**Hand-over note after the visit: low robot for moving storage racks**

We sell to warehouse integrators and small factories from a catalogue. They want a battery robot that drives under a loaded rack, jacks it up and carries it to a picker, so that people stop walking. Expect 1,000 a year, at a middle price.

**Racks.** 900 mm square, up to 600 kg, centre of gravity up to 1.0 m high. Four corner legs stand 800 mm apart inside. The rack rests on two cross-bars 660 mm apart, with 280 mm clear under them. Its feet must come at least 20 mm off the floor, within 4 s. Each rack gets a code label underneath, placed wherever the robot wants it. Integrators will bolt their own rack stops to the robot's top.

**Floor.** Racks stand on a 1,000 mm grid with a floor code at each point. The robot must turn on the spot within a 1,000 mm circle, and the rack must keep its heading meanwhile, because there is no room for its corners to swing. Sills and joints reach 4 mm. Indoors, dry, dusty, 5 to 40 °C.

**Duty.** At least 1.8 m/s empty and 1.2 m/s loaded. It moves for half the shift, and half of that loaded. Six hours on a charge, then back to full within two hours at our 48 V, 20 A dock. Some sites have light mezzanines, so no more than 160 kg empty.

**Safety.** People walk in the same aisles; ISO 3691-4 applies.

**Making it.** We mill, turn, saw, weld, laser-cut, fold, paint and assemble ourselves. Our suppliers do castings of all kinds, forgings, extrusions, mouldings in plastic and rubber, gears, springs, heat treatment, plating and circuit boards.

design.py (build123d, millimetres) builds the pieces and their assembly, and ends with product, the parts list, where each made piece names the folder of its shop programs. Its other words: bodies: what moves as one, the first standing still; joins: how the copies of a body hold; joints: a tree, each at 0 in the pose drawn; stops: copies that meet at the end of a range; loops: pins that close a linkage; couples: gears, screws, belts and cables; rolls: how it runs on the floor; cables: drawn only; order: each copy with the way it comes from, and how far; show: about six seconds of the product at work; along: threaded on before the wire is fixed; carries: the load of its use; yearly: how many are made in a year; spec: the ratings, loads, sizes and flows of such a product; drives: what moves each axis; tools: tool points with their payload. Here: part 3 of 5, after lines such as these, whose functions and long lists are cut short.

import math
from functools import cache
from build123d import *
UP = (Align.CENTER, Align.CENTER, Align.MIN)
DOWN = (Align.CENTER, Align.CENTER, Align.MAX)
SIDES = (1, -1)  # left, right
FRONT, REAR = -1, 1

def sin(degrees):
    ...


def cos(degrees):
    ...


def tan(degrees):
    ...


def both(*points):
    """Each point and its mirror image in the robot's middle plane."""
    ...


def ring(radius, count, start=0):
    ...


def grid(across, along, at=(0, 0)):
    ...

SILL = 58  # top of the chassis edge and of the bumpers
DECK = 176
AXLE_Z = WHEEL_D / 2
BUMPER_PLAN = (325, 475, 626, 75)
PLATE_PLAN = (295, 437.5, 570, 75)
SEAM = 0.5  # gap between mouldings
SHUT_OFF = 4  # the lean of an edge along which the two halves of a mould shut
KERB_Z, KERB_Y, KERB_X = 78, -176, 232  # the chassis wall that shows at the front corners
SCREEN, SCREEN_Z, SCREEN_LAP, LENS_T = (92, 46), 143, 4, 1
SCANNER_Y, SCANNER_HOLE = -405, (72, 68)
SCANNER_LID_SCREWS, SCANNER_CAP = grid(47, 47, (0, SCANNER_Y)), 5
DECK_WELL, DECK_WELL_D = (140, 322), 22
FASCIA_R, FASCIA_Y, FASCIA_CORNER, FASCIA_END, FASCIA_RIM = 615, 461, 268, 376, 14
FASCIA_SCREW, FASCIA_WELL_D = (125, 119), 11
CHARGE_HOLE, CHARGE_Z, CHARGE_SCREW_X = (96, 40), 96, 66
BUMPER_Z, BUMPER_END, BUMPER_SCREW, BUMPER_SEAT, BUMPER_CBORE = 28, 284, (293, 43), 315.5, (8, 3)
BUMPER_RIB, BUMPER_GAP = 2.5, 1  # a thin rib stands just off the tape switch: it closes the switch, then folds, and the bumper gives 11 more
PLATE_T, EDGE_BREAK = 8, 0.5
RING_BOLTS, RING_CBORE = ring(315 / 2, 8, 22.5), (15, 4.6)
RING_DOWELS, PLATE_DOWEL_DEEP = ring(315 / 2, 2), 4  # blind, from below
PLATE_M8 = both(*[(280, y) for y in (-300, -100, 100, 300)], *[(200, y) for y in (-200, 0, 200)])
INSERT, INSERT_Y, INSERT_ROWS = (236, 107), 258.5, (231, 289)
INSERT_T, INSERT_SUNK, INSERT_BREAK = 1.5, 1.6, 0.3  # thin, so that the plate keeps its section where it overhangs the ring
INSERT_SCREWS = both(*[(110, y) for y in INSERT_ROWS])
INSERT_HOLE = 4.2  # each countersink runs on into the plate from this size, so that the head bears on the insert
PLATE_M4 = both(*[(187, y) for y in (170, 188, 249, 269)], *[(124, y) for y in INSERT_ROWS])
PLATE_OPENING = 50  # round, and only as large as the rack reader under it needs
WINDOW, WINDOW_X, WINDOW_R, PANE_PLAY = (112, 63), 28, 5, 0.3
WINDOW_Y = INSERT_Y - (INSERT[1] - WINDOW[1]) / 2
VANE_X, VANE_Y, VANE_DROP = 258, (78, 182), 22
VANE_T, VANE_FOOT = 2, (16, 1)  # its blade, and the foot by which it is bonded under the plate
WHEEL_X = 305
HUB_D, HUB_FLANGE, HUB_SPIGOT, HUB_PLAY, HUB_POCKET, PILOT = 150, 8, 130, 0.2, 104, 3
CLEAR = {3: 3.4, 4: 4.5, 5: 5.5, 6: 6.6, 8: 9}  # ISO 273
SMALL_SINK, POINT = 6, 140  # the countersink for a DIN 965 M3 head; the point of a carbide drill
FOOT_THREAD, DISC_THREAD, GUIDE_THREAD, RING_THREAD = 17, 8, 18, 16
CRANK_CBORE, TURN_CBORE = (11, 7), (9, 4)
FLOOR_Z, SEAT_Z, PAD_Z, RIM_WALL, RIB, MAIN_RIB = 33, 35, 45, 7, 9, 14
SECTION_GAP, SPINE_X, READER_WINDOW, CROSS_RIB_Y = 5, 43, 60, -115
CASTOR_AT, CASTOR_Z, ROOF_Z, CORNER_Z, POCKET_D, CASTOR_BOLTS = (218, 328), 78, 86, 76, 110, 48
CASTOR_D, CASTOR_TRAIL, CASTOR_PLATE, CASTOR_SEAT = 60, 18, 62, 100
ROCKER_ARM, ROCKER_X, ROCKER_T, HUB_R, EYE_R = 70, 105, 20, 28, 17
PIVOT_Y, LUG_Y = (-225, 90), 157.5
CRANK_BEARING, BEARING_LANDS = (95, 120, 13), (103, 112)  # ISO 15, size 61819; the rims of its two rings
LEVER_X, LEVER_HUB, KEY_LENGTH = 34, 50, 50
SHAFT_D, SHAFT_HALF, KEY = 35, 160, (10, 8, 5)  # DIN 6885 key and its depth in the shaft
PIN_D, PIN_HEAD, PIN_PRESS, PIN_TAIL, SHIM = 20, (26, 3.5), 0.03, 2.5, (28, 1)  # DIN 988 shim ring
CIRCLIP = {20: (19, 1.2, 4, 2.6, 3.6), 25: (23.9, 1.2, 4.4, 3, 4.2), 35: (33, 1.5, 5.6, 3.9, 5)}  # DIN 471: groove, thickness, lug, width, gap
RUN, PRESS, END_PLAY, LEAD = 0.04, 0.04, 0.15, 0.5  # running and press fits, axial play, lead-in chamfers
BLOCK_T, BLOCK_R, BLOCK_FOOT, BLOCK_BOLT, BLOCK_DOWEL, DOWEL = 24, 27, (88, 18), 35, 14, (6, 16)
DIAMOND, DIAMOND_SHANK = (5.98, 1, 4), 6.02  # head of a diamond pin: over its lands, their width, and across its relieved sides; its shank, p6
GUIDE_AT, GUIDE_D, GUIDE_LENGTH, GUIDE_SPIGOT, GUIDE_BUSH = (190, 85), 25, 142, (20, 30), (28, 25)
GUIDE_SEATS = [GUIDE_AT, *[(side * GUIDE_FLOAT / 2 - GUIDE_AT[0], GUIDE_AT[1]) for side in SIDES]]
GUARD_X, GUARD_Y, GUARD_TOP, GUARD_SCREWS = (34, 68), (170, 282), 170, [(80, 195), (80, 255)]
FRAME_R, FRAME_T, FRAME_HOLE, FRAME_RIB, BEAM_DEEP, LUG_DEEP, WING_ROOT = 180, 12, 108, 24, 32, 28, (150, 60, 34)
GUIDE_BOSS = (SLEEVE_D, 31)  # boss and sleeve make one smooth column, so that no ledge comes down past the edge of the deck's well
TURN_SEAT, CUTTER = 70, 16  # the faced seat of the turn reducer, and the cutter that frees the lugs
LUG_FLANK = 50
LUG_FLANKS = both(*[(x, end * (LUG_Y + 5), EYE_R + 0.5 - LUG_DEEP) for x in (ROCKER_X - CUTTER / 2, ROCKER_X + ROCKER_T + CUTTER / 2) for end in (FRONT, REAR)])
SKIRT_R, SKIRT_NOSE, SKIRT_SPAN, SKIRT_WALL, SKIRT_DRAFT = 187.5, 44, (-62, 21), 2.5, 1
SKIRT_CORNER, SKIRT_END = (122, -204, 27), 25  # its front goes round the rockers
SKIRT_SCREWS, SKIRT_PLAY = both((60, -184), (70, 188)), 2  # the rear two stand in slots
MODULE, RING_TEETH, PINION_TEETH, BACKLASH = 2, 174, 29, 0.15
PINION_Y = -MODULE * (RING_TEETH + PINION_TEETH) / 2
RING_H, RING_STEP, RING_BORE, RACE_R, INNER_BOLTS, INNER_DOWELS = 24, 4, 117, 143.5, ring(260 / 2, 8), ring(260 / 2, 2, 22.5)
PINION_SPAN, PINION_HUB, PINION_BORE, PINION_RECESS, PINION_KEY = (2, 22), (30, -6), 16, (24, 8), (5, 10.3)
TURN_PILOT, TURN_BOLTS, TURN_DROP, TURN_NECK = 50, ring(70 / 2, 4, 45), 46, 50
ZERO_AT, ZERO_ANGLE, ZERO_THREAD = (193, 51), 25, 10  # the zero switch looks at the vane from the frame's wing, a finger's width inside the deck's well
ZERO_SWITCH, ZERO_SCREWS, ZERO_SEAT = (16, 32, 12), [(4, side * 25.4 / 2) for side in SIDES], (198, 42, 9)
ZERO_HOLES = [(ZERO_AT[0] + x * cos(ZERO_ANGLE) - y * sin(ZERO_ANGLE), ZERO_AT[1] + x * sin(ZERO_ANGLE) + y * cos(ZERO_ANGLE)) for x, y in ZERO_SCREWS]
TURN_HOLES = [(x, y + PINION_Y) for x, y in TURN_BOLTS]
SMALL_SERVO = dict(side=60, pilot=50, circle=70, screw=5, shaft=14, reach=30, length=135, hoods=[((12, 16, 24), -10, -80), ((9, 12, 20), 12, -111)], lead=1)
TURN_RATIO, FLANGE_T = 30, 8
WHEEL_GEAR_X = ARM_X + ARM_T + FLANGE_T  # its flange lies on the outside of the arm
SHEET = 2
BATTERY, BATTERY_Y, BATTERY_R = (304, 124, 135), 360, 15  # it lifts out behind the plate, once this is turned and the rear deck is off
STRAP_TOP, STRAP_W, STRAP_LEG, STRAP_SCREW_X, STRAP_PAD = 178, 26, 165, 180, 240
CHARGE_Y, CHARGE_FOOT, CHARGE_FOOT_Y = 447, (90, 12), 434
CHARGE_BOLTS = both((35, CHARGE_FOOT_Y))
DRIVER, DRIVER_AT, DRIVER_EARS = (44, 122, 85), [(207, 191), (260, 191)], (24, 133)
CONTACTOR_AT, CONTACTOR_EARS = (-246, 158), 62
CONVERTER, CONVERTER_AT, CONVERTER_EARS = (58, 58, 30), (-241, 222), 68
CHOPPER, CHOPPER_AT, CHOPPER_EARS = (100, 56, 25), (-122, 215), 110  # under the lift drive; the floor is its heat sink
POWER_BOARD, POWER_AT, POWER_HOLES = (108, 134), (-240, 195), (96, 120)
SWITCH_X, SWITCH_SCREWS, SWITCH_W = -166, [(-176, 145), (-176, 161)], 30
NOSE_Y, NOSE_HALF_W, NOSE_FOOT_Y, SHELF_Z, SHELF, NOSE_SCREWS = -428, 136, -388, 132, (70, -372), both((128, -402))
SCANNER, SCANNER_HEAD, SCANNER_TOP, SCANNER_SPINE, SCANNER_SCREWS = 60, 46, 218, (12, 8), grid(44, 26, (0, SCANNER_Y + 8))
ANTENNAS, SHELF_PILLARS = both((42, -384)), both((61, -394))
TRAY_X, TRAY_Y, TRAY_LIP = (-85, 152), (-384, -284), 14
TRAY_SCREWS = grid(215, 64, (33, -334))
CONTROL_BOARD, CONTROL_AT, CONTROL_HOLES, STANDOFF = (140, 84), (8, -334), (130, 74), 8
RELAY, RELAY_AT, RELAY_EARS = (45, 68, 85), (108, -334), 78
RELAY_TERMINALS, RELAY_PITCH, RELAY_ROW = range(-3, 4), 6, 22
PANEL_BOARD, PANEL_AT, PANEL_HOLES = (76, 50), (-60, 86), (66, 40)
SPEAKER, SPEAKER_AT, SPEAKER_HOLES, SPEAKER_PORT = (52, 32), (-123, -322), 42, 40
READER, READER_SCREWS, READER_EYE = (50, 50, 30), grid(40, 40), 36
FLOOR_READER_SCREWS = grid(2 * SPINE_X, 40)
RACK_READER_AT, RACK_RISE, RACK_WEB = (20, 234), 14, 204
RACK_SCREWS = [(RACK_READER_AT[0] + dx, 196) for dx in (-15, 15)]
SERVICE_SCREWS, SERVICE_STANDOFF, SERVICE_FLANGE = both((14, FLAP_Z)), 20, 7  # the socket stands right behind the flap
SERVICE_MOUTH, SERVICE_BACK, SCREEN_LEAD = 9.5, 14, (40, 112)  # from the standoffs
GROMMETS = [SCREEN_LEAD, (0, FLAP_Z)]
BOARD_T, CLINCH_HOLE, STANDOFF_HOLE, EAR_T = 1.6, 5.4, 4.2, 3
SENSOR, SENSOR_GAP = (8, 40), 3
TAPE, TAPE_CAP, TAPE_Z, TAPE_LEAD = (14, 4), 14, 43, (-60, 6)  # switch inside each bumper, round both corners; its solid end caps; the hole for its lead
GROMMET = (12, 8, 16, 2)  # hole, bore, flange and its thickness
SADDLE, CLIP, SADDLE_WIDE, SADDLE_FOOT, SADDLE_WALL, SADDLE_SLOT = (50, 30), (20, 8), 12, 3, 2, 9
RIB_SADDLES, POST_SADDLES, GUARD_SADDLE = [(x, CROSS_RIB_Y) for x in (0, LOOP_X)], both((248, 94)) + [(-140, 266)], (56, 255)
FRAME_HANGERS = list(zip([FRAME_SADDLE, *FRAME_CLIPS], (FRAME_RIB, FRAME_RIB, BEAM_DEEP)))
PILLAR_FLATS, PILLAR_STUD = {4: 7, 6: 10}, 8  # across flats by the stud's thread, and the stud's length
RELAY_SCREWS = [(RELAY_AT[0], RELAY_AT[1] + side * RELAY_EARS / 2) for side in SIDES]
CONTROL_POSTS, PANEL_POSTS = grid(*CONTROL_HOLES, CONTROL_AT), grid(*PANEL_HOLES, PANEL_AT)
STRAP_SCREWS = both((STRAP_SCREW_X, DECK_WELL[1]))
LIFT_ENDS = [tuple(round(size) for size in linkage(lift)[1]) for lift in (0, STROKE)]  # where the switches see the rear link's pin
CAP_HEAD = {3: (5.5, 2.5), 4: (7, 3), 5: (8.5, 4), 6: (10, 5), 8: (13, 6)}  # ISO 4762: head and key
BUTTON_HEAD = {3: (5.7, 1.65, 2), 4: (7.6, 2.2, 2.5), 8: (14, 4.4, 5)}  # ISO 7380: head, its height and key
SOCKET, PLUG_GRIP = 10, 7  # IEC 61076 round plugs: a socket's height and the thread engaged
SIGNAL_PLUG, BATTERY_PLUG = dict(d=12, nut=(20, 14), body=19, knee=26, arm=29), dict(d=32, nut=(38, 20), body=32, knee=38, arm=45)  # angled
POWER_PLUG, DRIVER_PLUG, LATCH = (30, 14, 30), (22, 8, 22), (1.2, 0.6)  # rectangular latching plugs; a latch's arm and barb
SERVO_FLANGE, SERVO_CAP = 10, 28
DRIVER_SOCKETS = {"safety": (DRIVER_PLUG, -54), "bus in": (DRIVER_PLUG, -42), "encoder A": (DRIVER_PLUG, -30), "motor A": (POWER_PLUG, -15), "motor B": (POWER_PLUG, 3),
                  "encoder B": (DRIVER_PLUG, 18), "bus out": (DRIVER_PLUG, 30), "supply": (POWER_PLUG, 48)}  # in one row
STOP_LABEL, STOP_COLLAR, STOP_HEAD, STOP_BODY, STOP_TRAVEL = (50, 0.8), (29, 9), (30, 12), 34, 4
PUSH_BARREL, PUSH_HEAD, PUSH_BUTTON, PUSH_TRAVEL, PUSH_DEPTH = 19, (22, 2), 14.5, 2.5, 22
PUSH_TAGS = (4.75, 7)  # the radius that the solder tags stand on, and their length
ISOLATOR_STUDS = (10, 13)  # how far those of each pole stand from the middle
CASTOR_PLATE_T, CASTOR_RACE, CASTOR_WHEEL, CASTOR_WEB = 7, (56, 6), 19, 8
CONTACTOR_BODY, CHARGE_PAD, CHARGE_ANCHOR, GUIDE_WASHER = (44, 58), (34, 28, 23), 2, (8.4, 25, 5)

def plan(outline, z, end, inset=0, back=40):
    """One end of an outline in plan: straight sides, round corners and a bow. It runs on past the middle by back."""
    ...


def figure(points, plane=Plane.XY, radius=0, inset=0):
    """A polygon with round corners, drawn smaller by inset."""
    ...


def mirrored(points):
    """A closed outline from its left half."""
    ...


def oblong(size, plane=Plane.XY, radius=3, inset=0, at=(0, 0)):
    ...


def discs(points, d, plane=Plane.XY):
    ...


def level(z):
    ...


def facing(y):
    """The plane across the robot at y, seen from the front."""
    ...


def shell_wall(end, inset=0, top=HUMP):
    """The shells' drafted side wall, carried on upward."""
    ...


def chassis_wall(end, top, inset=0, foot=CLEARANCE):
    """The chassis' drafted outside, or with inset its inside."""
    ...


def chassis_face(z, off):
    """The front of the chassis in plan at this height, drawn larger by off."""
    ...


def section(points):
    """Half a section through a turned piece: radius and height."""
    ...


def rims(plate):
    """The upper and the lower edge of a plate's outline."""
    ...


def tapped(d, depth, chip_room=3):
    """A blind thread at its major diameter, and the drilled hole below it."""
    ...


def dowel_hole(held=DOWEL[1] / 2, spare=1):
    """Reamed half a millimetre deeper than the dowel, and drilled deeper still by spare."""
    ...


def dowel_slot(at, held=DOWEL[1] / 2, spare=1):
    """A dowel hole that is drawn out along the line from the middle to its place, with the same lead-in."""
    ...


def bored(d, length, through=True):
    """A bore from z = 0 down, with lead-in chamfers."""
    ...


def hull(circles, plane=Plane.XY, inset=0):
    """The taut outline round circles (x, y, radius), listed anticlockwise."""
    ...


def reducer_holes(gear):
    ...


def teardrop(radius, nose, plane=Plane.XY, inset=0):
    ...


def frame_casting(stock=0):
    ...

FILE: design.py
def make_lift_frame():
    with BuildPart() as body:
        add(frame_casting())
        for x, y, floor in LUG_FLANKS:
            with BuildSketch(level(floor)):
                with Locations((x, y)):
                    SlotCenterToCenter(LUG_FLANK, CUTTER, rotation=90)
            extrude(amount=-2 * LUG_DEEP, mode=Mode.SUBTRACT)
        for side in SIDES:
            for y in (-LUG_Y, LUG_Y):
                with Locations(Plane((side * ROCKER_X, y, -LUG_DEEP), z_dir=(-side, 0, 0))):
                    add(bored(PIN_D, ROCKER_T, False), mode=Mode.SUBTRACT)
        with Locations(*[Plane((x, y, -GUIDE_BOSS[1]), z_dir=(0, 0, -1)) for x, y in GUIDE_SEATS]):
            add(bored(GUIDE_SPIGOT[0], GUIDE_BOSS[1], False), mode=Mode.SUBTRACT)
        with Locations(Plane((0, PINION_Y, -FRAME_T), z_dir=(0, 0, -1))):
            add(bored(TURN_PILOT, FRAME_T, False), mode=Mode.SUBTRACT)
        with Locations(*TURN_HOLES):
            CounterBoreHole(CLEAR[5] / 2, TURN_CBORE[0] / 2, TURN_CBORE[1], FRAME_T)
        with Locations(*INNER_BOLTS):
            add(tapped(8, RING_THREAD), mode=Mode.SUBTRACT)
        for at, seat in zip(INNER_DOWELS, (dowel_hole(), dowel_slot(INNER_DOWELS[1]))):
            with Locations(at):
                add(seat, mode=Mode.SUBTRACT)
        with Locations(*[Plane((x, y, -deep), z_dir=(0, 0, -1)) for (x, y), deep in FRAME_HANGERS]):
            add(tapped(4, 8), mode=Mode.SUBTRACT)
        with Locations(ZERO_HOLES[0]):  # blind in the guide boss; the other goes through the wing
            add(tapped(3, ZERO_THREAD), mode=Mode.SUBTRACT)
        extrude(discs(ZERO_HOLES[1:], 3), amount=-FRAME_T + 2, mode=Mode.SUBTRACT)
        extrude(discs(SKIRT_SCREWS + RACK_SCREWS, 4), amount=-FRAME_T + 2, mode=Mode.SUBTRACT)
    return body.part


def skirt_outline(z, inset=0):
    """Below its flange the skirt goes round the front rockers."""
    x, y, r = SKIRT_CORNER
    return hull([(0, 0, SKIRT_R), (-x, y, r), (0, PINION_Y, SKIRT_NOSE), (x, y, r)], level(z), inset + z * tan(SKIRT_DRAFT))


def skirt_gap():
    """The skirt's open rear."""
    low = SKIRT_SPAN[0] - 1
    with BuildPart() as body:
        extrude(figure([(SKIRT_END, 0), (SKIRT_END + low * tan(SHUT_OFF), low), (300, low), (300, 0)], Plane.YZ), amount=300, both=True)
    return body.part


def make_skirt():
    """Guards the gears and the links."""
    low, high = SKIRT_SPAN
    outside = lambda z, inset=0: teardrop(SKIRT_R, SKIRT_NOSE, level(z), inset + z * tan(SKIRT_DRAFT))
    with BuildPart() as body:
        loft([skirt_outline(low), skirt_outline(high)], ruled=True)
        with BuildPart(mode=Mode.SUBTRACT) as shoulders:
            extrude(discs([(0, 0)], 600, level(SKIRT_WALL)), amount=high - SKIRT_WALL)
            loft([outside(z, -0.1) for z in (SKIRT_WALL, high)], ruled=True, mode=Mode.SUBTRACT)
            fillet(shoulders.faces().sort_by(Axis.Z)[0].inner_wires()[0].edges(), SKIRT_WALL / 2)
        with BuildPart(mode=Mode.SUBTRACT) as below:
            loft([skirt_outline(low, SKIRT_WALL), skirt_outline(0, SKIRT_WALL)], ruled=True)
            fillet(below.edges().group_by(Axis.Z)[-1], SKIRT_WALL / 2)
        with BuildPart(mode=Mode.SUBTRACT) as above:
            loft([outside(SKIRT_WALL, SKIRT_WALL), outside(high, SKIRT_WALL - 0.6)], ruled=True)
            fillet(above.edges().group_by(Axis.Z)[0], SKIRT_WALL / 2)
        extrude(discs([(0, 0)], 2 * FRAME_R - 2), amount=SKIRT_WALL, mode=Mode.SUBTRACT)
        extrude(discs([(0, PINION_Y)], 2 * SKIRT_NOSE - 8), amount=SKIRT_WALL, mode=Mode.SUBTRACT)
        add(skirt_gap(), mode=Mode.SUBTRACT)
        with BuildSketch():
            for x, y in SKIRT_SCREWS[2:]:
                with Locations((x, y - 15)):
                    SlotCenterToCenter(30, 16, rotation=90)
            Circle(SKIRT_R - 1, mode=Mode.SUBTRACT)
        extrude(amount=SKIRT_WALL)
        with BuildSketch():
            add(discs(SKIRT_SCREWS[:2], CLEAR[4]))
            with Locations(*SKIRT_SCREWS[2:]):
                SlotCenterToCenter(SKIRT_PLAY, CLEAR[4], rotation=90)
        extrude(amount=SKIRT_WALL, mode=Mode.SUBTRACT)
    return body.part


def gear_outline(teeth, z):
    """Involute teeth of 20 degrees, one of them on +x."""
    pitch = MODULE * teeth / 2
    base, root, tip = pitch * cos(20), pitch - 1.25 * MODULE, pitch + MODULE
    involute = lambda r: math.degrees(math.tan(a := math.acos(min(base / r, 1))) - a)
    half = lambda r: 90 / teeth - math.degrees(BACKLASH / 4 / pitch) + involute(pitch) - involute(r)
    at = lambda r, angle: (r * cos(angle), r * sin(angle))
    edges = []
    for k in range(teeth):
        a, step = 360 * k / teeth, 360 / teeth
        edges += [Edge.make_three_point_arc(*[at(r, a - half(r)) for r in (root, pitch, tip)]), Edge.make_line(at(tip, a - half(tip)), at(tip, a + half(tip))),
                  Edge.make_three_point_arc(*[at(r, a + half(r)) for r in (tip, pitch, root)]), Edge.make_line(at(root, a + half(root)), at(root, a + step - half(root)))]
    return level(z) * Face(Wire(edges))


def make_pinion():
    low, high = PINION_SPAN
    with BuildPart() as body:
        extrude(gear_outline(PINION_TEETH, low), amount=high - low)
        extrude(discs([(0, 0)], PINION_HUB[0], level(PINION_HUB[1])), amount=low - PINION_HUB[1])
        extrude(discs([(0, 0)], PINION_RECESS[0], level(high)), amount=-PINION_RECESS[1], mode=Mode.SUBTRACT)
        with Locations(Plane((0, 0, PINION_HUB[1]), z_dir=(0, 0, -1))):
            add(bored(PINION_BORE, high - PINION_HUB[1], False), mode=Mode.SUBTRACT)
        Box(PINION_KEY[1], PINION_KEY[0], 60, align=(Align.MIN, Align.CENTER, Align.CENTER), mode=Mode.SUBTRACT)
    return body.part


# ======== Plate, with z = 0 on its top


def plate_outline():
    with BuildSketch() as sketch:
        for end in (FRONT, REAR):
            add(plan(PLATE_PLAN, 0, end))
        add(discs(RING_BOLTS, CLEAR[8]), mode=Mode.SUBTRACT)
    return sketch.sketch


def make_top_plate():
    with BuildPart() as body:
        extrude(plate_outline(), amount=PLATE_T, dir=(0, 0, -1))
        chamfer(rims(body), EDGE_BREAK)
        extrude(oblong(INSERT, radius=8, at=(0, INSERT_Y)), amount=-INSERT_SUNK, mode=Mode.SUBTRACT)
        chamfer(body.edges(Select.LAST).group_by(Axis.Z)[-1], INSERT_BREAK)
        extrude(discs([RACK_READER_AT], PLATE_OPENING), amount=-PLATE_T, mode=Mode.SUBTRACT)
        with Locations(*RING_BOLTS):
            add(bored(*RING_CBORE, False), mode=Mode.SUBTRACT)
        for d, places in ((8, PLATE_M8), (4, PLATE_M4)):
            with Locations(*places):
                CounterSinkHole(d / 2, d / 2 + EDGE_BREAK, PLATE_T, 90)
        for place, seat in zip(under(RING_DOWELS, -PLATE_T), (dowel_hole(PLATE_DOWEL_DEEP + 0.5, 0.1), dowel_slot(RING_DOWELS[1], PLATE_DOWEL_DEEP + 0.5, 0.1))):
            with Locations(place):
                add(seat, mode=Mode.SUBTRACT)
        with Locations(*[(x, y, -INSERT_SUNK) for x, y in INSERT_SCREWS]):
            CounterSinkHole(3 / 2, INSERT_HOLE / 2, PLATE_T, 90)
    return body.part


def insert_outline():
    with BuildSketch() as sketch:
        add(oblong(INSERT, radius=8, inset=SEAM, at=(0, INSERT_Y)))
        add(oblong((WINDOW[0], WINDOW[1] + 20), radius=WINDOW_R, at=(WINDOW_X, WINDOW_Y - 10)), mode=Mode.SUBTRACT)
    return sketch.sketch


def pane_outline():
    return oblong(WINDOW, radius=WINDOW_R, inset=PANE_PLAY, at=(WINDOW_X, WINDOW_Y))


def make_window_pane():
    """Black acrylic that passes the rack reader's infrared light; it is bonded to the floor of the recess."""
    with BuildPart() as body:
        extrude(pane_outline(), amount=INSERT_T)
    return body.part

def make_plate_insert():
    with BuildPart() as body:
        extrude(insert_outline(), amount=INSERT_T)
        chamfer(body.edges().group_by(Axis.Z)[-1], INSERT_BREAK)
        with Locations(*[(x, y, INSERT_T) for x, y in INSERT_SCREWS]):
            CounterSinkHole(INSERT_HOLE / 2, SMALL_SINK / 2, INSERT_T, 90)
    return body.part


def vane_section():
    """Seen along y, with z = 0 on the plate's underside."""
    inner, (wide, thick) = VANE_X - VANE_T, VANE_FOOT
    return [(inner, 0), (inner, -VANE_DROP), (VANE_X, -VANE_DROP), (VANE_X, -thick), (inner + wide, -thick), (inner + wide, 0)]


def make_index_vane():
    """Hangs under the plate and passes the zero switch. It is a soft lip, which folds away from a finger that lies on the deck."""
    with BuildPart() as body:
        extrude(figure(vane_section(), facing(VANE_Y[0])), amount=VANE_Y[1] - VANE_Y[0], dir=(0, 1, 0))
    return body.part


# ======== Sheet metal. Each fold line lists one face of the sheet; the metal lies to its left


def folded(line, plane):
    """The section of a bent sheet, with inside radii of one thickness."""
    points = [Vector(p) for p in line]
    ways = [(b - a).normalized() for a, b in zip(points, points[1:])]
    lefts = [Vector(-way.Y, way.X) * SHEET for way in ways]
    other = [points[0] + lefts[0], *[p + u + v for p, u, v in zip(points[1:], lefts, lefts[1:])], points[-1] + lefts[-1]]
    with BuildSketch(plane) as sketch:
        Polygon(*[(p.X, p.Y) for p in points + other[::-1]], align=None)
        for k, (u, v) in enumerate(zip(ways, ways[1:]), 1):
            inner, outer = (other[k], points[k]) if u.cross(v).Z > 0 else (points[k], other[k])
            fillet(sketch.vertices().sort_by_distance(inner)[0], SHEET)
            fillet(sketch.vertices().sort_by_distance(outer)[0], 2 * SHEET)
    return sketch.sketch


NOSE_FOLD = [(SHELF[1], SHELF_Z), (NOSE_Y, SHELF_Z), (NOSE_Y, PAD_Z), (NOSE_FOOT_Y, PAD_Z)]
TRAY_FOLD = [(TRAY_Y[0], PAD_Z + TRAY_LIP), (TRAY_Y[0], PAD_Z), (TRAY_Y[1], PAD_Z), (TRAY_Y[1], PAD_Z + TRAY_LIP)]
STRAP_HALF = [(STRAP_LEG, STRAP_TOP - SHEET), (STRAP_LEG, ROOF_Z), (STRAP_SCREW_X + 8, ROOF_Z)]
STRAP_FOLD = [(-x, z) for x, z in reversed(STRAP_HALF)] + STRAP_HALF
RACK_FOLD = [(SKIRT_R + 1.5, 0), (RACK_WEB + SHEET, 0), (RACK_WEB + SHEET, RACK_RISE), (RACK_READER_AT[1] + READER[1] / 2, RACK_RISE)]
SWITCH_FOLD = [(SWITCH_SCREWS[0][0] - 6, FLOOR_Z), (SWITCH_X, FLOOR_Z), (SWITCH_X, LIFT_ENDS[1][1] + 12)]
GUARD_FOLD = [(GUARD_X[0], GUARD_TOP - SHEET), (GUARD_X[1], GUARD_TOP - SHEET), (GUARD_X[1], PAD_Z), (GUARD_SCREWS[0][0] + 8, PAD_Z)]


def make_nose_bracket():
    """Carries the fascia, the scanner, the aerials and the panel board; its shelf is screwed to two pillars"""
    foot = NOSE_SCREWS[0][0] - 14
    with BuildPart() as body:
        extrude(folded(NOSE_FOLD, Plane.YZ), amount=NOSE_HALF_W, both=True)
        outline = [(foot, PAD_Z + 7), (foot, PAD_Z - 1), (NOSE_HALF_W, PAD_Z - 1), (NOSE_HALF_W, SHELF_Z - 6), (SHELF[0], SHELF_Z - 6), (SHELF[0], SHELF_Z + 1)]
        extrude(figure(mirrored(outline), facing(NOSE_Y)), amount=70, both=True, mode=Mode.INTERSECT)
        with BuildSketch(facing(NOSE_Y)):
            add(discs(both(FASCIA_SCREW), CLINCH_HOLE))
            add(discs(PANEL_POSTS + SERVICE_SCREWS, STANDOFF_HOLE))
            add(discs(GROMMETS, GROMMET[0]))
        extrude(amount=-SHEET, mode=Mode.SUBTRACT)
        with BuildSketch(level(SHELF_Z)):
            add(discs(SCANNER_SCREWS + SHELF_PILLARS, CLEAR[4]))
            add(discs(ANTENNAS, CLEAR[6]))
        extrude(amount=-SHEET, mode=Mode.SUBTRACT)
        extrude(discs(NOSE_SCREWS, CLEAR[4], level(PAD_Z)), amount=SHEET, mode=Mode.SUBTRACT)
    return body.part


def make_control_tray():
    with BuildPart() as body:
        extrude(folded(TRAY_FOLD, Plane.YZ.offset(TRAY_X[0])), amount=TRAY_X[1] - TRAY_X[0], dir=(1, 0, 0))
        for places, d in ((TRAY_SCREWS, CLEAR[4]), (CONTROL_POSTS, STANDOFF_HOLE), (RELAY_SCREWS, CLINCH_HOLE)):
            extrude(discs(places, d, level(PAD_Z)), amount=SHEET, mode=Mode.SUBTRACT)
    return body.part


def make_battery_strap():
    with BuildPart() as body:
        extrude(folded(STRAP_FOLD, facing(DECK_WELL[1])), amount=STRAP_W / 2, both=True)
        extrude(discs(STRAP_SCREWS, CLEAR[4], level(ROOF_Z)), amount=SHEET, mode=Mode.SUBTRACT)
        extrude(discs(both(DECK_WELL), CLINCH_HOLE, level(STRAP_TOP)), amount=-SHEET, mode=Mode.SUBTRACT)
    return body.part


def make_battery_pad():
    """Foam under the strap, squeezed from 12 to 8"""
    with BuildPart() as body:
        extrude(oblong((STRAP_PAD, STRAP_W - 2)), amount=-12)
    return body.part


def make_floor_reader_plate():
    with BuildPart() as body:
        extrude(oblong((2 * SPINE_X + 14, READER[1] + 4), radius=5), amount=SHEET)
        for places, d in ((FLOOR_READER_SCREWS, CLEAR[4]), (READER_SCREWS, CLEAR[3]), ([(0, 0)], READER_EYE)):
            extrude(discs(places, d), amount=SHEET, mode=Mode.SUBTRACT)
    return body.part


def make_rack_reader_bracket():
    (x, y), start, end = RACK_READER_AT, RACK_FOLD[0][0], RACK_FOLD[-1][0]
    with BuildPart() as body:
        extrude(folded(RACK_FOLD, Plane.YZ.offset(x)), amount=READER[0] / 2, both=True)
        extrude(oblong((READER[0], end - start), radius=5, at=(x, (start + end) / 2)), amount=2 * RACK_RISE, mode=Mode.INTERSECT)
        for places, d in ((RACK_SCREWS, CLEAR[4]), ([(x + u, y + v) for u, v in READER_SCREWS], CLEAR[3]), ([RACK_READER_AT], READER_EYE)):
            extrude(discs(places, d), amount=2 * RACK_RISE, mode=Mode.SUBTRACT)
    return body.part


def make_lift_switch_bracket():
    with BuildPart() as body:
        extrude(folded(SWITCH_FOLD, facing(sum(y for _, y in SWITCH_SCREWS) / 2)), amount=SWITCH_W / 2, both=True)
        extrude(discs(SWITCH_SCREWS, CLEAR[4], level(FLOOR_Z)), amount=SHEET, mode=Mode.SUBTRACT)
        extrude(discs(LIFT_ENDS, SENSOR[0] + 0.2, Plane.YZ.offset(SWITCH_X)), amount=-SHEET, mode=Mode.SUBTRACT)
    return body.part


def make_crank_guard():
    """Covers the crank's pin and its rod, which lie under the open rear of the deck"""
    with BuildPart() as body:
        extrude(folded(GUARD_FOLD, facing(GUARD_Y[0])), amount=GUARD_Y[1] - GUARD_Y[0], dir=(0, 1, 0))
        extrude(discs(GUARD_SCREWS, CLEAR[4], level(PAD_Z)), amount=SHEET, mode=Mode.SUBTRACT)
        extrude(discs([GUARD_SADDLE], CLINCH_HOLE, level(GUARD_TOP)), amount=-SHEET, mode=Mode.SUBTRACT)
    return body.part


# ======== Circuit boards, bare


def bare_board(size, holes, d):
    with BuildPart() as body:
        extrude(oblong(size), amount=BOARD_T)
        extrude(discs(grid(*holes), d), amount=BOARD_T, mode=Mode.SUBTRACT)
    return body.part


def make_power_board():
    return bare_board(POWER_BOARD, POWER_HOLES, 4.3)


def make_control_board():
    return bare_board(CONTROL_BOARD, CONTROL_HOLES, 3.2)


def make_panel_board():
    return bare_board(PANEL_BOARD, PANEL_HOLES, 3.2)


# ======== Bought: fasteners and bushes


def keyed(profile, key, top, depth):
    """A screw with a hexagon socket."""
    with BuildPart() as body:
        revolve(section(profile), Axis.Z)
        with BuildSketch(level(top)):
            RegularPolygon(key / 2, 6, major_radius=False)
        extrude(amount=-depth, mode=Mode.SUBTRACT)
    return body.part


def shank(d, length):
    return [(d / 2, 0.1 * d - length), (0.4 * d, -length), (0, -length)]


@cache
def make_cap_screw(d, length):
    head, key = CAP_HEAD[d]
    return keyed([(0, d), (head * 0.45, d), (head / 2, 0.9 * d), (head / 2, 0), (d / 2, 0), *shank(d, length)], key, d, 0.55 * d)


@cache
def make_button_screw(d, length):
    head, high, key = BUTTON_HEAD[d]
    return keyed([(0, high), (head * 0.21, high), (head * 0.36, 0.72 * high), (head / 2, 0.15 * high), (head / 2, 0), (d / 2, 0), *shank(d, length)], key, high, 0.6 * high)


@cache
def make_sunk_screw(d, length, head, key):
    return keyed([(0, 0), (head / 2, 0), (d / 2, (d - head) / 2), *shank(d, length)], key, 0, 0.35 * d)


@cache
def make_set_screw(d, length):
    return keyed([(0, 0), (d / 2, 0), *shank(d, length)], d / 2, 0, 0.39 * length)


@cache
def make_ring(bore, outside, thick):
    """A washer or a wrapped bush."""
    with BuildPart() as body:
        Cylinder(outside / 2, thick, align=UP)
        Cylinder(bore / 2, thick, align=UP, mode=Mode.SUBTRACT)
    return body.part


@cache
def make_nut(d, flats, thick):
    with BuildPart() as body:
        with BuildSketch():
            RegularPolygon(flats / 2, 6, major_radius=False)
            Circle(d / 2, mode=Mode.SUBTRACT)
        extrude(amount=thick)
    return body.part


def make_clinch_nut():
    with BuildPart() as body:
        revolve(section([(2, 2), (3.95, 2), (3.95, 0), (CLINCH_HOLE / 2, 0), (CLINCH_HOLE / 2, -0.9), (2, -0.9)]), Axis.Z)
    return body.part


def make_dowel(d=DOWEL[0]):
    r, length = d / 2, DOWEL[1]
    with BuildPart() as body:
        revolve(section([(0, length), (r - 0.6, length), (r, length - 0.6), (r, 0.6), (r - 0.6, 0), (0, 0)]), Axis.Z)
    return body.part


def make_diamond_pin():
    """Its round half is pressed in; the lower half bears on two lands at +y and -y, and leaves room along x."""
    (over, land, across), (d, length) = DIAMOND, DOWEL
    with BuildPart() as body:
        add(make_dowel(DIAMOND_SHANK))
        with BuildSketch():
            Circle(d)
            with BuildSketch(mode=Mode.SUBTRACT):
                add(figure(mirrored([(land / 2, -over / 2), (across / 2, 0), (land / 2, over / 2)])))
                Circle(over / 2, mode=Mode.INTERSECT)
        extrude(amount=length / 2, mode=Mode.SUBTRACT)
    return body.part


@cache
def make_pillar(length, stud=6):
    with BuildPart() as body:
        with BuildSketch():
            RegularPolygon(PILLAR_FLATS[stud] / 2, 6, major_radius=False)
        extrude(amount=length)
        Cylinder(stud / 2, PILLAR_STUD, align=DOWN)
        extrude(discs([(0, 0)], 4, level(length)), amount=-10, mode=Mode.SUBTRACT)
    return body.part


@cache
def make_saddle(window):
    """The cables run through it along y."""
    middle = (0, SADDLE_FOOT + window[1] / 2)
    with BuildPart() as body:
        with BuildSketch(Plane.XZ):
            add(figure(mirrored([(window[0] / 2 + SADDLE_WALL, z) for z in (0, SADDLE_FOOT + window[1] + SADDLE_WALL)]), radius=4))
            add(oblong(window, radius=2, at=middle), mode=Mode.SUBTRACT)
            with Locations(middle):
                Rectangle(SADDLE_SLOT, window[1], align=(Align.CENTER, Align.MIN), mode=Mode.SUBTRACT)
        extrude(amount=SADDLE_WIDE / 2, both=True)
        extrude(discs([(0, 0)], CLEAR[4]), amount=SADDLE_FOOT, mode=Mode.SUBTRACT)
    return body.part


def make_grommet():
    """The sheet lies from z = 0 down."""
    hole, bore, flange, lip = GROMMET
    with BuildPart() as body:
        with Locations((0, 0, lip / 2), (0, 0, -SHEET - lip / 2)):
            Cylinder(flange / 2, lip)
        fillet(body.edges(), 0.4 * lip)
        Cylinder(hole / 2, SHEET, align=DOWN)
        extrude(discs([(0, 0)], bore, level(lip)), amount=-SHEET - 2 * lip, mode=Mode.SUBTRACT)
    return body.part


@cache
def make_circlip(d):
    groove, thick, lug, wide, gap = CIRCLIP[d]
    with BuildPart() as body:
        with BuildSketch():
            with Locations((0, 0.2 * wide)):
                Circle(groove / 2 + 0.8 * wide)
            Rectangle(3 * gap, groove / 2 + lug, align=(Align.CENTER, Align.MAX))
            Circle(groove / 2 + lug, mode=Mode.INTERSECT)
            Circle(groove / 2, mode=Mode.SUBTRACT)
            Rectangle(gap, groove, align=(Align.CENTER, Align.MAX), mode=Mode.SUBTRACT)
            add(discs(both((gap, -math.sqrt((groove / 2 + lug / 2) ** 2 - gap**2))), gap / 2), mode=Mode.SUBTRACT)
        extrude(amount=thick)
    return body.part


@cache
def make_flanged_bush(bore, wall, length, flange):
    r = bore / 2
    with BuildPart() as body:
        revolve(section([(r + LEAD, wall), (flange / 2, wall), (flange / 2, 0), (r + wall, 0), (r + wall, wall - length + 0.6), (r + wall - 0.2, wall - length), (r, wall - length), (r, wall - LEAD)]), Axis.Z)
    return body.part


@cache
def make_key():
    with BuildPart() as body:
        Box(KEY_LENGTH, *KEY[:2], align=UP)
    return body.part


# ======== Bought: plugs


@cache
def socket(d):
    """A threaded socket with its keyed insert, standing on z = 0."""
    with BuildPart() as body:
        Cylinder(d / 2, SOCKET, align=UP)
        with BuildSketch(level(SOCKET)):
            Circle(d / 2 - 1.5)
            with Locations((d / 2 - 1.5, 0)):
                Rectangle(2, 1.5, mode=Mode.SUBTRACT)
        extrude(amount=-4, mode=Mode.SUBTRACT)
    return body.part


@cache
def make_angled_plug(d, nut, body, knee, arm):
    """z = 0 is the face that its socket stands on; the cable leaves along +x."""
    low = SOCKET - PLUG_GRIP
    with BuildPart() as plug:
        revolve(section([(0, low + knee + body / 2), (body / 2, low + knee + body / 2), (body / 2, low + nut[1]), (nut[0] / 2, low + nut[1]), (nut[0] / 2, low), (d / 2, low), (d / 2, SOCKET), (0, SOCKET)]), Axis.Z)
        chamfer(plug.edges().group_by(Axis.Z)[-1], 1)
        extrude(discs([(0, low + knee)], body - 3, Plane.YZ), amount=arm)
    return plug.part


@cache
def header(size):
    """A keyed socket with a catch at each end, standing on z = 0."""
    wide, deep, _ = size
    with BuildPart() as body:
        Box(wide - 2 * sum(LATCH), deep, SOCKET, align=UP)
        with Locations((0, 0, SOCKET)):
            Box(wide - 2 * LATCH[0], deep / 2, 3, align=DOWN)
            add(plug_nose(size, 0.1), mode=Mode.SUBTRACT)
    return body.part


def plug_nose(size, play=0):
    wide, deep = size[0] / 2 - 4 + play, size[1] / 2 - 1.2 + play
    with BuildPart() as body:
        extrude(figure([(-wide, -deep), (wide, -deep), (wide, deep - 2), (wide - 2, deep), (-wide, deep)]), amount=-PLUG_GRIP - play)
    return body.part


@cache
def make_latching_plug(size):
    """z = 0 is the face that its socket stands on. It lets go when its two ends are pinched."""
    (wide, deep, high), (arm, barb) = size, LATCH
    with BuildPart() as body:
        extrude(oblong((wide - 2 * sum(LATCH), deep), level(SOCKET), 1), amount=high - SOCKET)
        with Locations((0, 0, SOCKET)):
            add(plug_nose(size))
        inside, catch = wide / 2 - arm + 0.05, SOCKET - 3.05
        for side in SIDES:
            latch = [(wide / 2, high - 2), (inside - 1, high - 2), (inside - 1, high - 4), (inside, high - 4), (inside, catch), (inside - barb, catch), (inside, catch - 2), (wide / 2, catch - 2)]
            extrude(figure([(side * x, z) for x, z in latch], Plane.XZ), amount=deep / 4, both=True)
    return body.part


def on_face(at, way, across=None):
    return Plane(at, x_dir=across, z_dir=way).location


# ======== Bought: servos and reducers, with z = 0 on the mounting face and the output toward +z


def servo_holes(servo):
    return ring(servo["circle"] / 2, 4, 45)


def servo_leads(servo):
    """Where the fixed leads leave their low hoods, along the case: power and brake, and encoder."""
    return [on_face(((servo["side"] + size[0]) / 2, y, z), (0, 0, servo["lead"]), (1, 0, 0)) for size, y, z in servo["hoods"]]


def rotor_profile(servo, play=0):
    """From the encoder's end to the flange: journal, magnets, journal."""
    journal, core, end = servo["shaft"] / 2 + 0.5 + play, servo["side"] / 4 + play, SERVO_CAP - servo["length"] - play
    return [(0, end), (journal, end), (journal, -85 - play), (core, -85 - play), (core, play - 25), (journal, play - 25), (journal, PILOT)]


def make_servo_case(servo):
    side, length = servo["side"], servo["length"]
    with BuildPart() as body:
        extrude(oblong((side, side), radius=3), amount=-SERVO_FLANGE)
        with BuildSketch(level(-SERVO_FLANGE)):
            Rectangle(side, side)
            with Locations(*[(1.12 * x, 1.12 * y) for x, y in servo_holes(servo)]):
                RectangleRounded(side / 4, side / 4, 5, mode=Mode.SUBTRACT)  # ways for the screws and their driver
        extrude(amount=SERVO_FLANGE - length)
        Cylinder(servo["pilot"] / 2 - 0.01, PILOT, align=UP)
        extrude(discs(servo_holes(servo), CLEAR[servo["screw"]]), amount=-SERVO_FLANGE, mode=Mode.SUBTRACT)
        revolve(section(rotor_profile(servo, 0.05) + [(0, PILOT)]), Axis.Z, mode=Mode.SUBTRACT)
        for place, (size, *_) in zip(servo_leads(servo), servo["hoods"]):
            with Locations(place):
                Box(*size, align=DOWN)
    return body.part


def shaft_key(d, start, end, play=0):
    """A DIN 6885 key on +x, or with play its keyway."""
    wide = 6 if d > 17 else 5
    with BuildPart() as key:
        with Locations((0, 0, start)):
            Box(d / 2 + wide / 2 - 0.5 + 0.3 * bool(play), wide - 0.02 * (not play), end - start, align=(Align.MIN, Align.CENTER, Align.MIN))
    return key.part


def make_servo_rotor(servo):
    d, reach = servo["shaft"], servo["reach"]
    with BuildPart() as body:
        revolve(section(rotor_profile(servo)[:-1] + [(d / 2 + 0.5, 5), (d / 2 - 0.01, 5), (d / 2 - 0.01, reach - LEAD), (d / 2 - LEAD, reach), (0, reach)]), Axis.Z)
        add(shaft_key(d, 8, reach - 2))
    return body.part


def sun_d(servo):
    return servo["shaft"] + 13


def make_reducer_input(servo):
    """z = 0 is the servo's flange."""
    with BuildPart() as body:
        extrude(discs([(0, 0)], sun_d(servo), level(5)), amount=servo["reach"] - 1.1)
        with Locations(Plane((0, 0, 5), z_dir=(0, 0, -1))):
            add(bored(servo["shaft"], servo["reach"] - 4, False), mode=Mode.SUBTRACT)
        add(shaft_key(servo["shaft"], 5, servo["reach"], 1), mode=Mode.SUBTRACT)
    return body.part


def servo_seat(servo):
    """What a reducer's case leaves free for its servo and its input."""
    with BuildPart() as room:
        Cylinder(servo["pilot"] / 2, PILOT + 1, align=UP)
        Cylinder(sun_d(servo) / 2 + 0.05, servo["reach"] + 5, align=UP)
        extrude(discs(servo_holes(servo), servo["screw"]), amount=12)
    return room.part


def make_reducer_case(gear):
    servo, back = gear["servo"], gear["back"]
    with BuildPart() as body:
        Cylinder(gear["flange"] / 2, FLANGE_T, align=DOWN)
        Cylinder(gear["body"] / 2 - 0.01, back - gear["neck"], align=DOWN)
        extrude(oblong((servo["side"],) * 2, level(-back), 3), amount=gear["neck"])
        Cylinder(gear["nose"] / 2 - 0.01, gear["reach"] - PILOT - 1, align=UP)
        chamfer(body.edges().group_by(Axis.Z)[-1], 1)
        extrude(discs(reducer_holes(gear), CLEAR[gear["screw"]]), amount=-FLANGE_T, mode=Mode.SUBTRACT)
        extrude(discs([(0, 0)], gear["output"] + 0.1), amount=gear["reach"], mode=Mode.SUBTRACT)
        Cylinder(sun_d(servo) / 2 + 0.05, back, align=DOWN, mode=Mode.SUBTRACT)
        with Locations((0, 0, -back)):
            add(servo_seat(servo), mode=Mode.SUBTRACT)
    return body.part


def make_reducer_output(gear):
    servo, reach = gear["servo"], gear["reach"]
    r, stem, foot = gear["output"] / 2 - 0.01, sun_d(servo) / 2, servo["reach"] + 4 - gear["back"]
    with BuildPart() as body:
        revolve(section([(0, reach), (r - LEAD, reach), (r, reach - LEAD), (r, 0.1), (stem, 0.1), (stem, foot), (0, foot)]), Axis.Z)
        extrude(discs(gear["bolts"], 6, level(reach)), amount=-14, mode=Mode.SUBTRACT)
        extrude(discs([gear["dowel"]], DOWEL[0], level(reach)), amount=-DOWEL[1] / 2, mode=Mode.SUBTRACT)
    return body.part


TURN_INPUT = Plane((0, TURN_NECK, -TURN_DROP), x_dir=(1, 0, 0), z_dir=(0, -1, 0))
TURN_SHAFT = (2 * (TURN_NECK - SMALL_SERVO["reach"] - 4), FRAME_T + PINION_HUB[1], FRAME_T + PINION_SPAN[1] - PINION_RECESS[1] - 0.5)  # diameter, shoulder, tip


def make_turn_reducer_case():
    side = TURN_SEAT - 8
    with BuildPart() as body:
        extrude(oblong((side, side), radius=8), amount=-TURN_DROP - side / 2)
        extrude(oblong((SMALL_SERVO["side"],) * 2, TURN_INPUT), amount=TURN_NECK - side / 2 + 8)
        Cylinder(TURN_PILOT / 2 - 0.01, 5, align=UP)
        extrude(discs(TURN_BOLTS, 5), amount=-11, mode=Mode.SUBTRACT)
        extrude(discs([(0, 0)], TURN_SHAFT[0] + 0.1, level(5)), amount=-TURN_DROP - 25.1, mode=Mode.SUBTRACT)
        with Locations(TURN_INPUT):
            add(servo_seat(SMALL_SERVO), mode=Mode.SUBTRACT)
    return body.part


def make_turn_reducer_output():
    (d, shoulder, tip), r = TURN_SHAFT, PINION_BORE / 2 - 0.01
    with BuildPart() as body:
        revolve(section([(2.5, tip), (r - LEAD, tip), (r, tip - LEAD), (r, shoulder), (d / 2, shoulder), (d / 2, -TURN_DROP - 20), (0, -TURN_DROP - 20), (0, tip - 13), (2.5, tip - 13)]), Axis.Z)
        with BuildPart():
            add(shaft_key(PINION_BORE, shoulder + 2, tip - 1))
            Cylinder(4, tip, align=UP, mode=Mode.SUBTRACT)
    return body.part


def make_bearing_ring(outer):
    """One ring of the crank's bearing; the balls and seals count with the outer one."""
    (bore, outside, wide), (inner_land, outer_land) = CRANK_BEARING, BEARING_LANDS
    with BuildPart() as body:
        add(make_ring(outer_land, outside, wide) if outer else make_ring(bore, inner_land, wide))
        chamfer(body.edges().filter_by(GeomType.CIRCLE).group_by(SortBy.RADIUS)[-1 if outer else 0], 1)
        if outer:
            with Locations((0, 0, LEAD)):
                add(make_ring(inner_land + 0.04, outer_land, wide - 2 * LEAD))
    return body.part


def make_inner_ring():
    with BuildPart() as body:
        add(make_ring(2 * RING_BORE, 2 * RACE_R - 0.1, RING_H - RING_STEP))
        with Locations(*[(x, y, RING_H - RING_STEP) for x, y in INNER_BOLTS]):
            CounterBoreHole(CLEAR[8] / 2, 7.5, 9, RING_H)
        with Locations(*[Plane((x, y, 0), z_dir=(0, 0, -1)) for x, y in INNER_DOWELS]):
            add(dowel_hole(), mode=Mode.SUBTRACT)
    return body.part


def make_outer_ring():
    with BuildPart() as body:
        extrude(gear_outline(RING_TEETH, RING_STEP), amount=RING_H - RING_STEP)
        Cylinder(RACE_R, RING_H, align=UP, mode=Mode.SUBTRACT)
        extrude(discs(RING_BOLTS, 8), amount=RING_H, mode=Mode.SUBTRACT)
        extrude(discs(RING_DOWELS, DOWEL[0], level(RING_H)), amount=PLATE_DOWEL_DEEP - DOWEL[1], mode=Mode.SUBTRACT)
    return body.part


# ======== Bought: castors, with z = 0 on the plate's top

CASTOR_AXLE = (0, CASTOR_TRAIL, CASTOR_D / 2 - CASTOR_Z)


def make_castor_plate():
    with BuildPart() as body:
        extrude(oblong((CASTOR_PLATE,) * 2, radius=6), amount=-CASTOR_PLATE_T)
        extrude(discs(grid(CASTOR_BOLTS, CASTOR_BOLTS), 6), amount=-CASTOR_PLATE_T, mode=Mode.SUBTRACT)
        Cylinder(8, CASTOR_PLATE_T + CASTOR_RACE[1], align=DOWN)
    return body.part


def make_castor_fork():
    top, (_, trail, axle) = -CASTOR_PLATE_T - 0.1, CASTOR_AXLE
    with BuildPart() as body:
        extrude(discs([(0, 0)], CASTOR_RACE[0], level(top)), amount=-CASTOR_RACE[1] - 2)
        extrude(hull([(-18, top - 6, 2), (trail, axle, 10), (24, top - 6, 2)], Plane.YZ), amount=CASTOR_WEB / 2 - 0.1, both=True)
        extrude(discs([(0, 0)], 16.1, level(top)), amount=-CASTOR_RACE[1], mode=Mode.SUBTRACT)
        extrude(discs([(trail, axle)], 10.1, Plane.YZ), amount=CASTOR_WEB, both=True, mode=Mode.SUBTRACT)
    return body.part


def make_castor_wheels():
    """Both wheels and their axle, along z."""
    r, inner, outer = CASTOR_D / 2, CASTOR_WEB / 2, CASTOR_WEB / 2 + CASTOR_WHEEL
    half = [(5, inner), (r - 2, inner), (r, inner + 2), (r, outer - 2), (r - 2, outer), (16, outer), (15, outer - 2), (0, outer - 2)]
    with BuildPart() as body:
        revolve(section([(x, -z) for x, z in reversed(half)] + half), Axis.Z)
    return body.part


# ======== Bought: controls and sensors


def make_stop_body():
    """z = 0 is the face of its yellow label."""
    with BuildPart() as body:
        revolve(section([(0, 1), (8.05, 1), (8.05, STOP_COLLAR[1]), (STOP_COLLAR[0] / 2 - 1.5, STOP_COLLAR[1]), (STOP_COLLAR[0] / 2, STOP_COLLAR[1] - 1.5), (STOP_COLLAR[0] / 2, 0), (11, 0), (11, -14),
                         (10, -14), (10, -STOP_BODY), (0, -STOP_BODY)]), Axis.Z)
    return body.part


def make_stop_head():
    (d, high), low = STOP_HEAD, STOP_COLLAR[1] + STOP_TRAVEL
    with BuildPart() as body:
        revolve(section([(0, low + high), (d / 2, low + high), (d / 2, low), (8, low), (8, 1 + STOP_TRAVEL), (0, 1 + STOP_TRAVEL)]), Axis.Z)
        fillet(body.edges().group_by(Axis.Z)[-1], 3)
    return body.part


def make_push_body():
    (head, high), r = PUSH_HEAD, PUSH_BARREL / 2
    well = PUSH_BUTTON / 2 + 0.1
    with BuildPart() as body:
        revolve(section([(0, high - 2.5 - PUSH_TRAVEL), (well, high - 2.5 - PUSH_TRAVEL), (well, high), (head / 2 - 0.8, high), (head / 2, high - 0.8), (head / 2, 0), (r, 0), (r, -16), (r - 1, -16),
                         (r - 1, -PUSH_DEPTH), (0, -PUSH_DEPTH)]), Axis.Z)
        with Locations(*[(x, y, -PUSH_DEPTH) for x, y in [(0, 0), *ring(PUSH_TAGS[0], 4)]]):
            Box(0.5, 2.8, PUSH_TAGS[1], align=DOWN)
    return body.part


def make_push_button():
    with BuildPart() as body:
        extrude(discs([(0, 0)], PUSH_BUTTON, level(PUSH_HEAD[1] - 2.5)), amount=2.8)
        fillet(body.edges().group_by(Axis.Z)[-1], 0.25)
    return body.part


def make_push_nut():
    with BuildPart() as body:
        with BuildSketch(level(-2)):
            RegularPolygon(11, 6, major_radius=False)
            Circle(PUSH_BARREL / 2 + 0.04, mode=Mode.SUBTRACT)
        extrude(amount=-3)
    return body.part


def make_isolator_body():
    """z = 0 is the back of the panel"""
    with BuildPart() as body:
        Cylinder(19, 28, align=DOWN)
        Cylinder(11, 11, align=UP)
        Cylinder(5.05, 11, align=UP, mode=Mode.SUBTRACT)
        extrude(discs(both((ISOLATOR_STUDS[0], 0)), 6, level(-28)), amount=-10)  # the pack's pole
        extrude(discs([(0, side * ISOLATOR_STUDS[1]) for side in SIDES], 4, level(-28)), amount=-10)  # the dock's pole
    return body.part


def make_isolator_knob():
    with BuildPart() as body:
        Cylinder(5, 12, align=UP)
        extrude(oblong((19, 7), level(11.1)), amount=12)
    return body.part


def make_screen():
    """A touch screen behind its bowed cover glass."""
    with BuildPart() as body:
        extrude(oblong(SCREEN, facing(-450), 6, 0.2, (0, SCREEN_Z)), amount=20)
        add(shell_wall(FRONT, LENS_T - 0.1), mode=Mode.SUBTRACT)
        extrude(oblong(SCREEN, facing(-446), 6, SCREEN_LAP + 0.3, (0, SCREEN_Z)), amount=24)
        add(shell_wall(FRONT), mode=Mode.INTERSECT)
    return body.part


SCANNER_SOCKETS = [on_face((side * 14.5, SCANNER_Y + SCANNER / 2, SHELF_Z + 18), (0, 1, 0), arm) for side, arm in ((-1, (0, 0, -1)), (1, (1, 0, 0)))]  # data, and safety


def make_scanner():
    with BuildPart() as body:
        extrude(oblong((SCANNER, SCANNER), level(SHELF_Z), 7, at=(0, SCANNER_Y)), amount=DECK - SHELF_Z)
        chamfer(body.edges().group_by(Axis.Z)[-1], 1)
        loft([discs([(0, SCANNER_Y)], d, level(z)) for d, z in ((SCANNER_HEAD + 1, DECK), (SCANNER_HEAD - 1, SCANNER_TOP))])
        fillet(body.edges().group_by(Axis.Z)[-1], 4)
        with Locations((0, SCANNER_Y, SCANNER_TOP - SCANNER_CAP)):  # the seam under its cap
            add(make_ring(SCANNER_HEAD - 2, SCANNER_HEAD + 2, SEAM), mode=Mode.SUBTRACT)
        with Locations(*[(x, y, DECK - BUTTON_HEAD[3][1]) for x, y in SCANNER_LID_SCREWS]):  # the screws of its lid
            Cylinder(CLEAR[6] / 2, BUTTON_HEAD[3][1], align=UP, mode=Mode.SUBTRACT)
            add(make_button_screw(3, 6))
        extrude(oblong(SCANNER_SPINE, level(DECK), at=(0, SCANNER_Y + SCANNER_HEAD / 2)), amount=SCANNER_TOP - DECK - 2)  # behind the window
        extrude(discs(SCANNER_SCREWS, 4, level(SHELF_Z)), amount=8, mode=Mode.SUBTRACT)
        with Locations(*SCANNER_SOCKETS):
            add(socket(12))
    return body.part


READER_SOCKET = on_face((READER[0] / 2, 0, -READER[2] / 2 - 2), (1, 0, 0), (0, cos(45), -sin(45)))


def make_reader():
    """A code camera in a ring of lamps; it looks along +z from z = 0"""
    with BuildPart() as body:
        extrude(oblong(READER[:2], radius=5), amount=-READER[2])
        revolve(section([(0, -2), (7, -2), (7, -0.5), (9, -0.5), (9, -3), (16, -3), (16, 0), (0, 0)]), Axis.Z, mode=Mode.SUBTRACT)
        extrude(discs(READER_SCREWS, 3), amount=-7, mode=Mode.SUBTRACT)
        with Locations(READER_SOCKET):
            add(socket(12))
    return body.part


def make_sensor():
    """An inductive switch; it looks along +z from z = 0."""
    with BuildPart() as body:
        Cylinder(SENSOR[0] / 2, SENSOR[1], align=DOWN)
        chamfer(body.edges().filter_by(GeomType.CIRCLE), 0.4)
    return body.part


def make_zero_switch():
    """A photoelectric switch that lies on its side and looks along +x"""
    deep, long, high = ZERO_SWITCH
    with BuildPart() as body:
        extrude(oblong((deep, long), radius=1), amount=high)
        extrude(oblong((long / 2, high - 4), Plane.YZ.offset(deep / 2), 2, at=(0, high / 2)), amount=-0.5, mode=Mode.SUBTRACT)  # lenses
        extrude(discs(ZERO_SCREWS, CLEAR[3]), amount=high, mode=Mode.SUBTRACT)
    return body.part


def make_aerial():
    with BuildPart() as body:
        revolve(section([(0, 34), (3, 34), (4.5, 32), (6, 6), (6, 0), (3, 0), (3, -9), (0, -9)]), Axis.Z)
    return body.part


def make_tape_switch():
    """The bumper's screws pass through its solid end caps"""
    (high, thick), screw = TAPE, BUMPER_SCREW[0]
    with BuildPart() as body:
        loft([chassis_face(z, thick + BUMPER_GAP) for z in (TAPE_Z - high / 2, TAPE_Z + high / 2)], ruled=True)
        Box(700, 2 * screw + TAPE_CAP, SILL, align=UP, mode=Mode.INTERSECT)
        loft([chassis_face(z, thick) for z in (TAPE_Z - high / 2, TAPE_Z + high / 2)], ruled=True)
        Box(700, 2 * screw - TAPE_CAP, SILL, align=UP, mode=Mode.SUBTRACT)
        add(chassis_wall(FRONT, KERB_Z), mode=Mode.SUBTRACT)
        extrude(discs([(-screw, TAPE_Z)], CLEAR[4], Plane.YZ), amount=BUMPER_PLAN[0], both=True, mode=Mode.SUBTRACT)
    return body.part


def make_speaker():
    """It sounds along -z from z = 0"""
    side, deep = SPEAKER
    with BuildPart() as body:
        extrude(oblong((side, side), radius=5), amount=EAR_T)
        revolve(section([(0, 5), (7, 7), (21, 0), (23, 0), (23, deep - 12), (18, deep - 12), (18, deep), (0, deep)]), Axis.Z)
        revolve(section([(0, 5), (7, 7), (21, 0), (0, 0)]), Axis.Z, mode=Mode.SUBTRACT)
        extrude(discs(grid(SPEAKER_HOLES, SPEAKER_HOLES), CLEAR[4]), amount=EAR_T, mode=Mode.SUBTRACT)
    return body.part


def make_service_socket():
    """z = 0 lies on its standoffs. It opens along +z, with the plug's latch to one side, where the flap's slot leaves room for a finger"""
    with BuildPart() as body:
        extrude(oblong((36, 10), radius=4), amount=SERVICE_FLANGE)
        extrude(oblong((18, 20), level(-SERVICE_BACK), 1), amount=SERVICE_BACK + SERVICE_FLANGE)
        extrude(oblong((15, 15), radius=1), amount=SERVICE_MOUTH)
        with Locations((0, 0, SERVICE_MOUTH)):
            Box(8.4, 11.9, 14, align=DOWN, mode=Mode.SUBTRACT)  # IEC 60603-7
        extrude(discs([(x, 0) for x, _ in SERVICE_SCREWS], CLEAR[3]), amount=SERVICE_FLANGE, mode=Mode.SUBTRACT)
    return body.part


# ======== Bought: supply


def eared(size, ears, holes):
    """A case on a mounting plate."""
    with BuildPart() as body:
        extrude(oblong(size[:2]), amount=size[2])
        chamfer(body.edges().group_by(Axis.Z)[-1], 1)
        extrude(oblong(ears), amount=EAR_T)
        extrude(discs(holes, CLEAR[4]), amount=EAR_T, mode=Mode.SUBTRACT)
    return body.part


def make_driver():
    with BuildPart() as body:
        add(eared(DRIVER, (DRIVER[0], DRIVER_EARS[1] + 9), grid(*DRIVER_EARS)))
        with Locations(*[(side * DRIVER[0] / 2, 0, z) for side in SIDES for z in range(14, DRIVER[2] - 10, 10)]):
            Box(4, DRIVER[1] - 16, 5, mode=Mode.SUBTRACT)  # cooling ribs
        for size, y in DRIVER_SOCKETS.values():
            with Locations((0, y, DRIVER[2])):
                add(header(size))
    return body.part

def make_converter():
    return eared(CONVERTER, (20, CONVERTER_EARS + 10), [(0, side * CONVERTER_EARS / 2) for side in SIDES])


def make_chopper():
    return eared(CHOPPER, (CHOPPER_EARS + 10, 20), both((CHOPPER_EARS / 2, 0)))


def make_safety_relay():
    with BuildPart() as body:
        add(eared(RELAY, (20, RELAY_EARS + 10), [(0, side * RELAY_EARS / 2) for side in SIDES]))
        extrude(discs([(RELAY_PITCH * k, side * RELAY_ROW) for k in RELAY_TERMINALS for side in SIDES], 4, level(RELAY[2])), amount=-2, mode=Mode.SUBTRACT)  # terminals
    return body.part


def make_contactor():
    d, high = CONTACTOR_BODY
    with BuildPart() as body:
        Cylinder(d / 2, high, align=UP)
        chamfer(body.edges().group_by(Axis.Z)[-1], 2)
        with BuildSketch():
            SlotCenterToCenter(CONTACTOR_EARS, 12)
            add(discs(both((CONTACTOR_EARS / 2, 0)), CLEAR[4]), mode=Mode.SUBTRACT)
        extrude(amount=EAR_T)
        extrude(discs(both((11, 0)), 6, level(high)), amount=10)
    return body.part


BATTERY_SOCKET = on_face((-BATTERY[0] / 2, 0, BATTERY[2] - 20), (-1, 0, 0), (0, -1, 0))


def make_battery():
    with BuildPart() as body:
        extrude(oblong(BATTERY[:2], radius=BATTERY_R), amount=BATTERY[2])
        chamfer(body.edges().filter_by(Plane.XY), 2)
        for at in both((100, 16)):
            extrude(oblong((24, 70), level(BATTERY[2]), 8, at=at), amount=-14, mode=Mode.SUBTRACT)  # grips
        with Locations(BATTERY_SOCKET):
            add(socket(BATTERY_PLUG["d"]))
    return body.part


def make_charge_block():
    back, wide = CHARGE_Y - 14, CHARGE_SCREW_X + 8
    with BuildPart() as body:
        extrude(figure(mirrored([(CHARGE_FOOT[0] / 2, z) for z in (FLOOR_Z, CHARGE_Z)]), facing(CHARGE_FOOT_Y)), amount=CHARGE_FOOT[1] / 2, both=True)
        extrude(oblong((2 * wide, CHARGE_HOLE[1] + 8), facing(back), at=(0, CHARGE_Z)), amount=-14)
        extrude(oblong(CHARGE_HOLE, facing(back), 5, 1, (0, CHARGE_Z)), amount=back - FASCIA_Y + 3)
        extrude(discs(CHARGE_BOLTS, 5, level(FLOOR_Z)), amount=15, mode=Mode.SUBTRACT)
        for at in both((CHARGE_PAD[2], CHARGE_Z)):
            extrude(oblong(CHARGE_PAD[:2], facing(FASCIA_Y - 5), at=at), amount=-2, mode=Mode.SUBTRACT)
            extrude(oblong(CHARGE_PAD[:2], facing(FASCIA_Y - 5), inset=-CHARGE_ANCHOR, at=at), amount=CHARGE_ANCHOR, mode=Mode.SUBTRACT)
        extrude(discs(both((CHARGE_SCREW_X, CHARGE_Z)), 4, facing(CHARGE_Y)), amount=10, mode=Mode.SUBTRACT)
    return body.part


def make_charge_pad():
    """Its rim is moulded into the block."""
    with BuildPart() as body:
        extrude(oblong(CHARGE_PAD[:2]), amount=4)
        chamfer(body.edges().group_by(Axis.Z)[-1], 1)
        extrude(oblong(CHARGE_PAD[:2], inset=-CHARGE_ANCHOR), amount=-CHARGE_ANCHOR)
    return body.part


# ======== Places


def upright(x, at, angle=0):
    """For a plate that stands across x, its underside at x."""
    return Plane.YZ.offset(x).location * Pos(*at) * Rot(0, 0, angle)


def outward(side, x, at):
    """z points out to that side, y up."""
    return Plane((side * x, *at), x_dir=(0, side, 0), z_dir=(side, 0, 0)).location


def spots(points, z=0, base=Location()):
    return [base * Pos(x, y, z) for x, y in points]


def under(points, z=0, base=Location()):
    """Like spots, with z pointing the other way."""
    return [place * Rot(180, 0, 0) for place in spots(points, z, base)]


def either(x, thick):
    """The undersides of a left and a right plate whose inner faces stand x from the middle."""
    return x, -x - thick


def tail(place):
    return Rot(0, 0, 180) * place


WHEELS = [outward(side, WHEEL_X, (0, AXLE_Z)) for side in SIDES]
WHEEL_GEARS = [outward(side, WHEEL_GEAR_X, (0, AXLE_Z)) for side in SIDES]
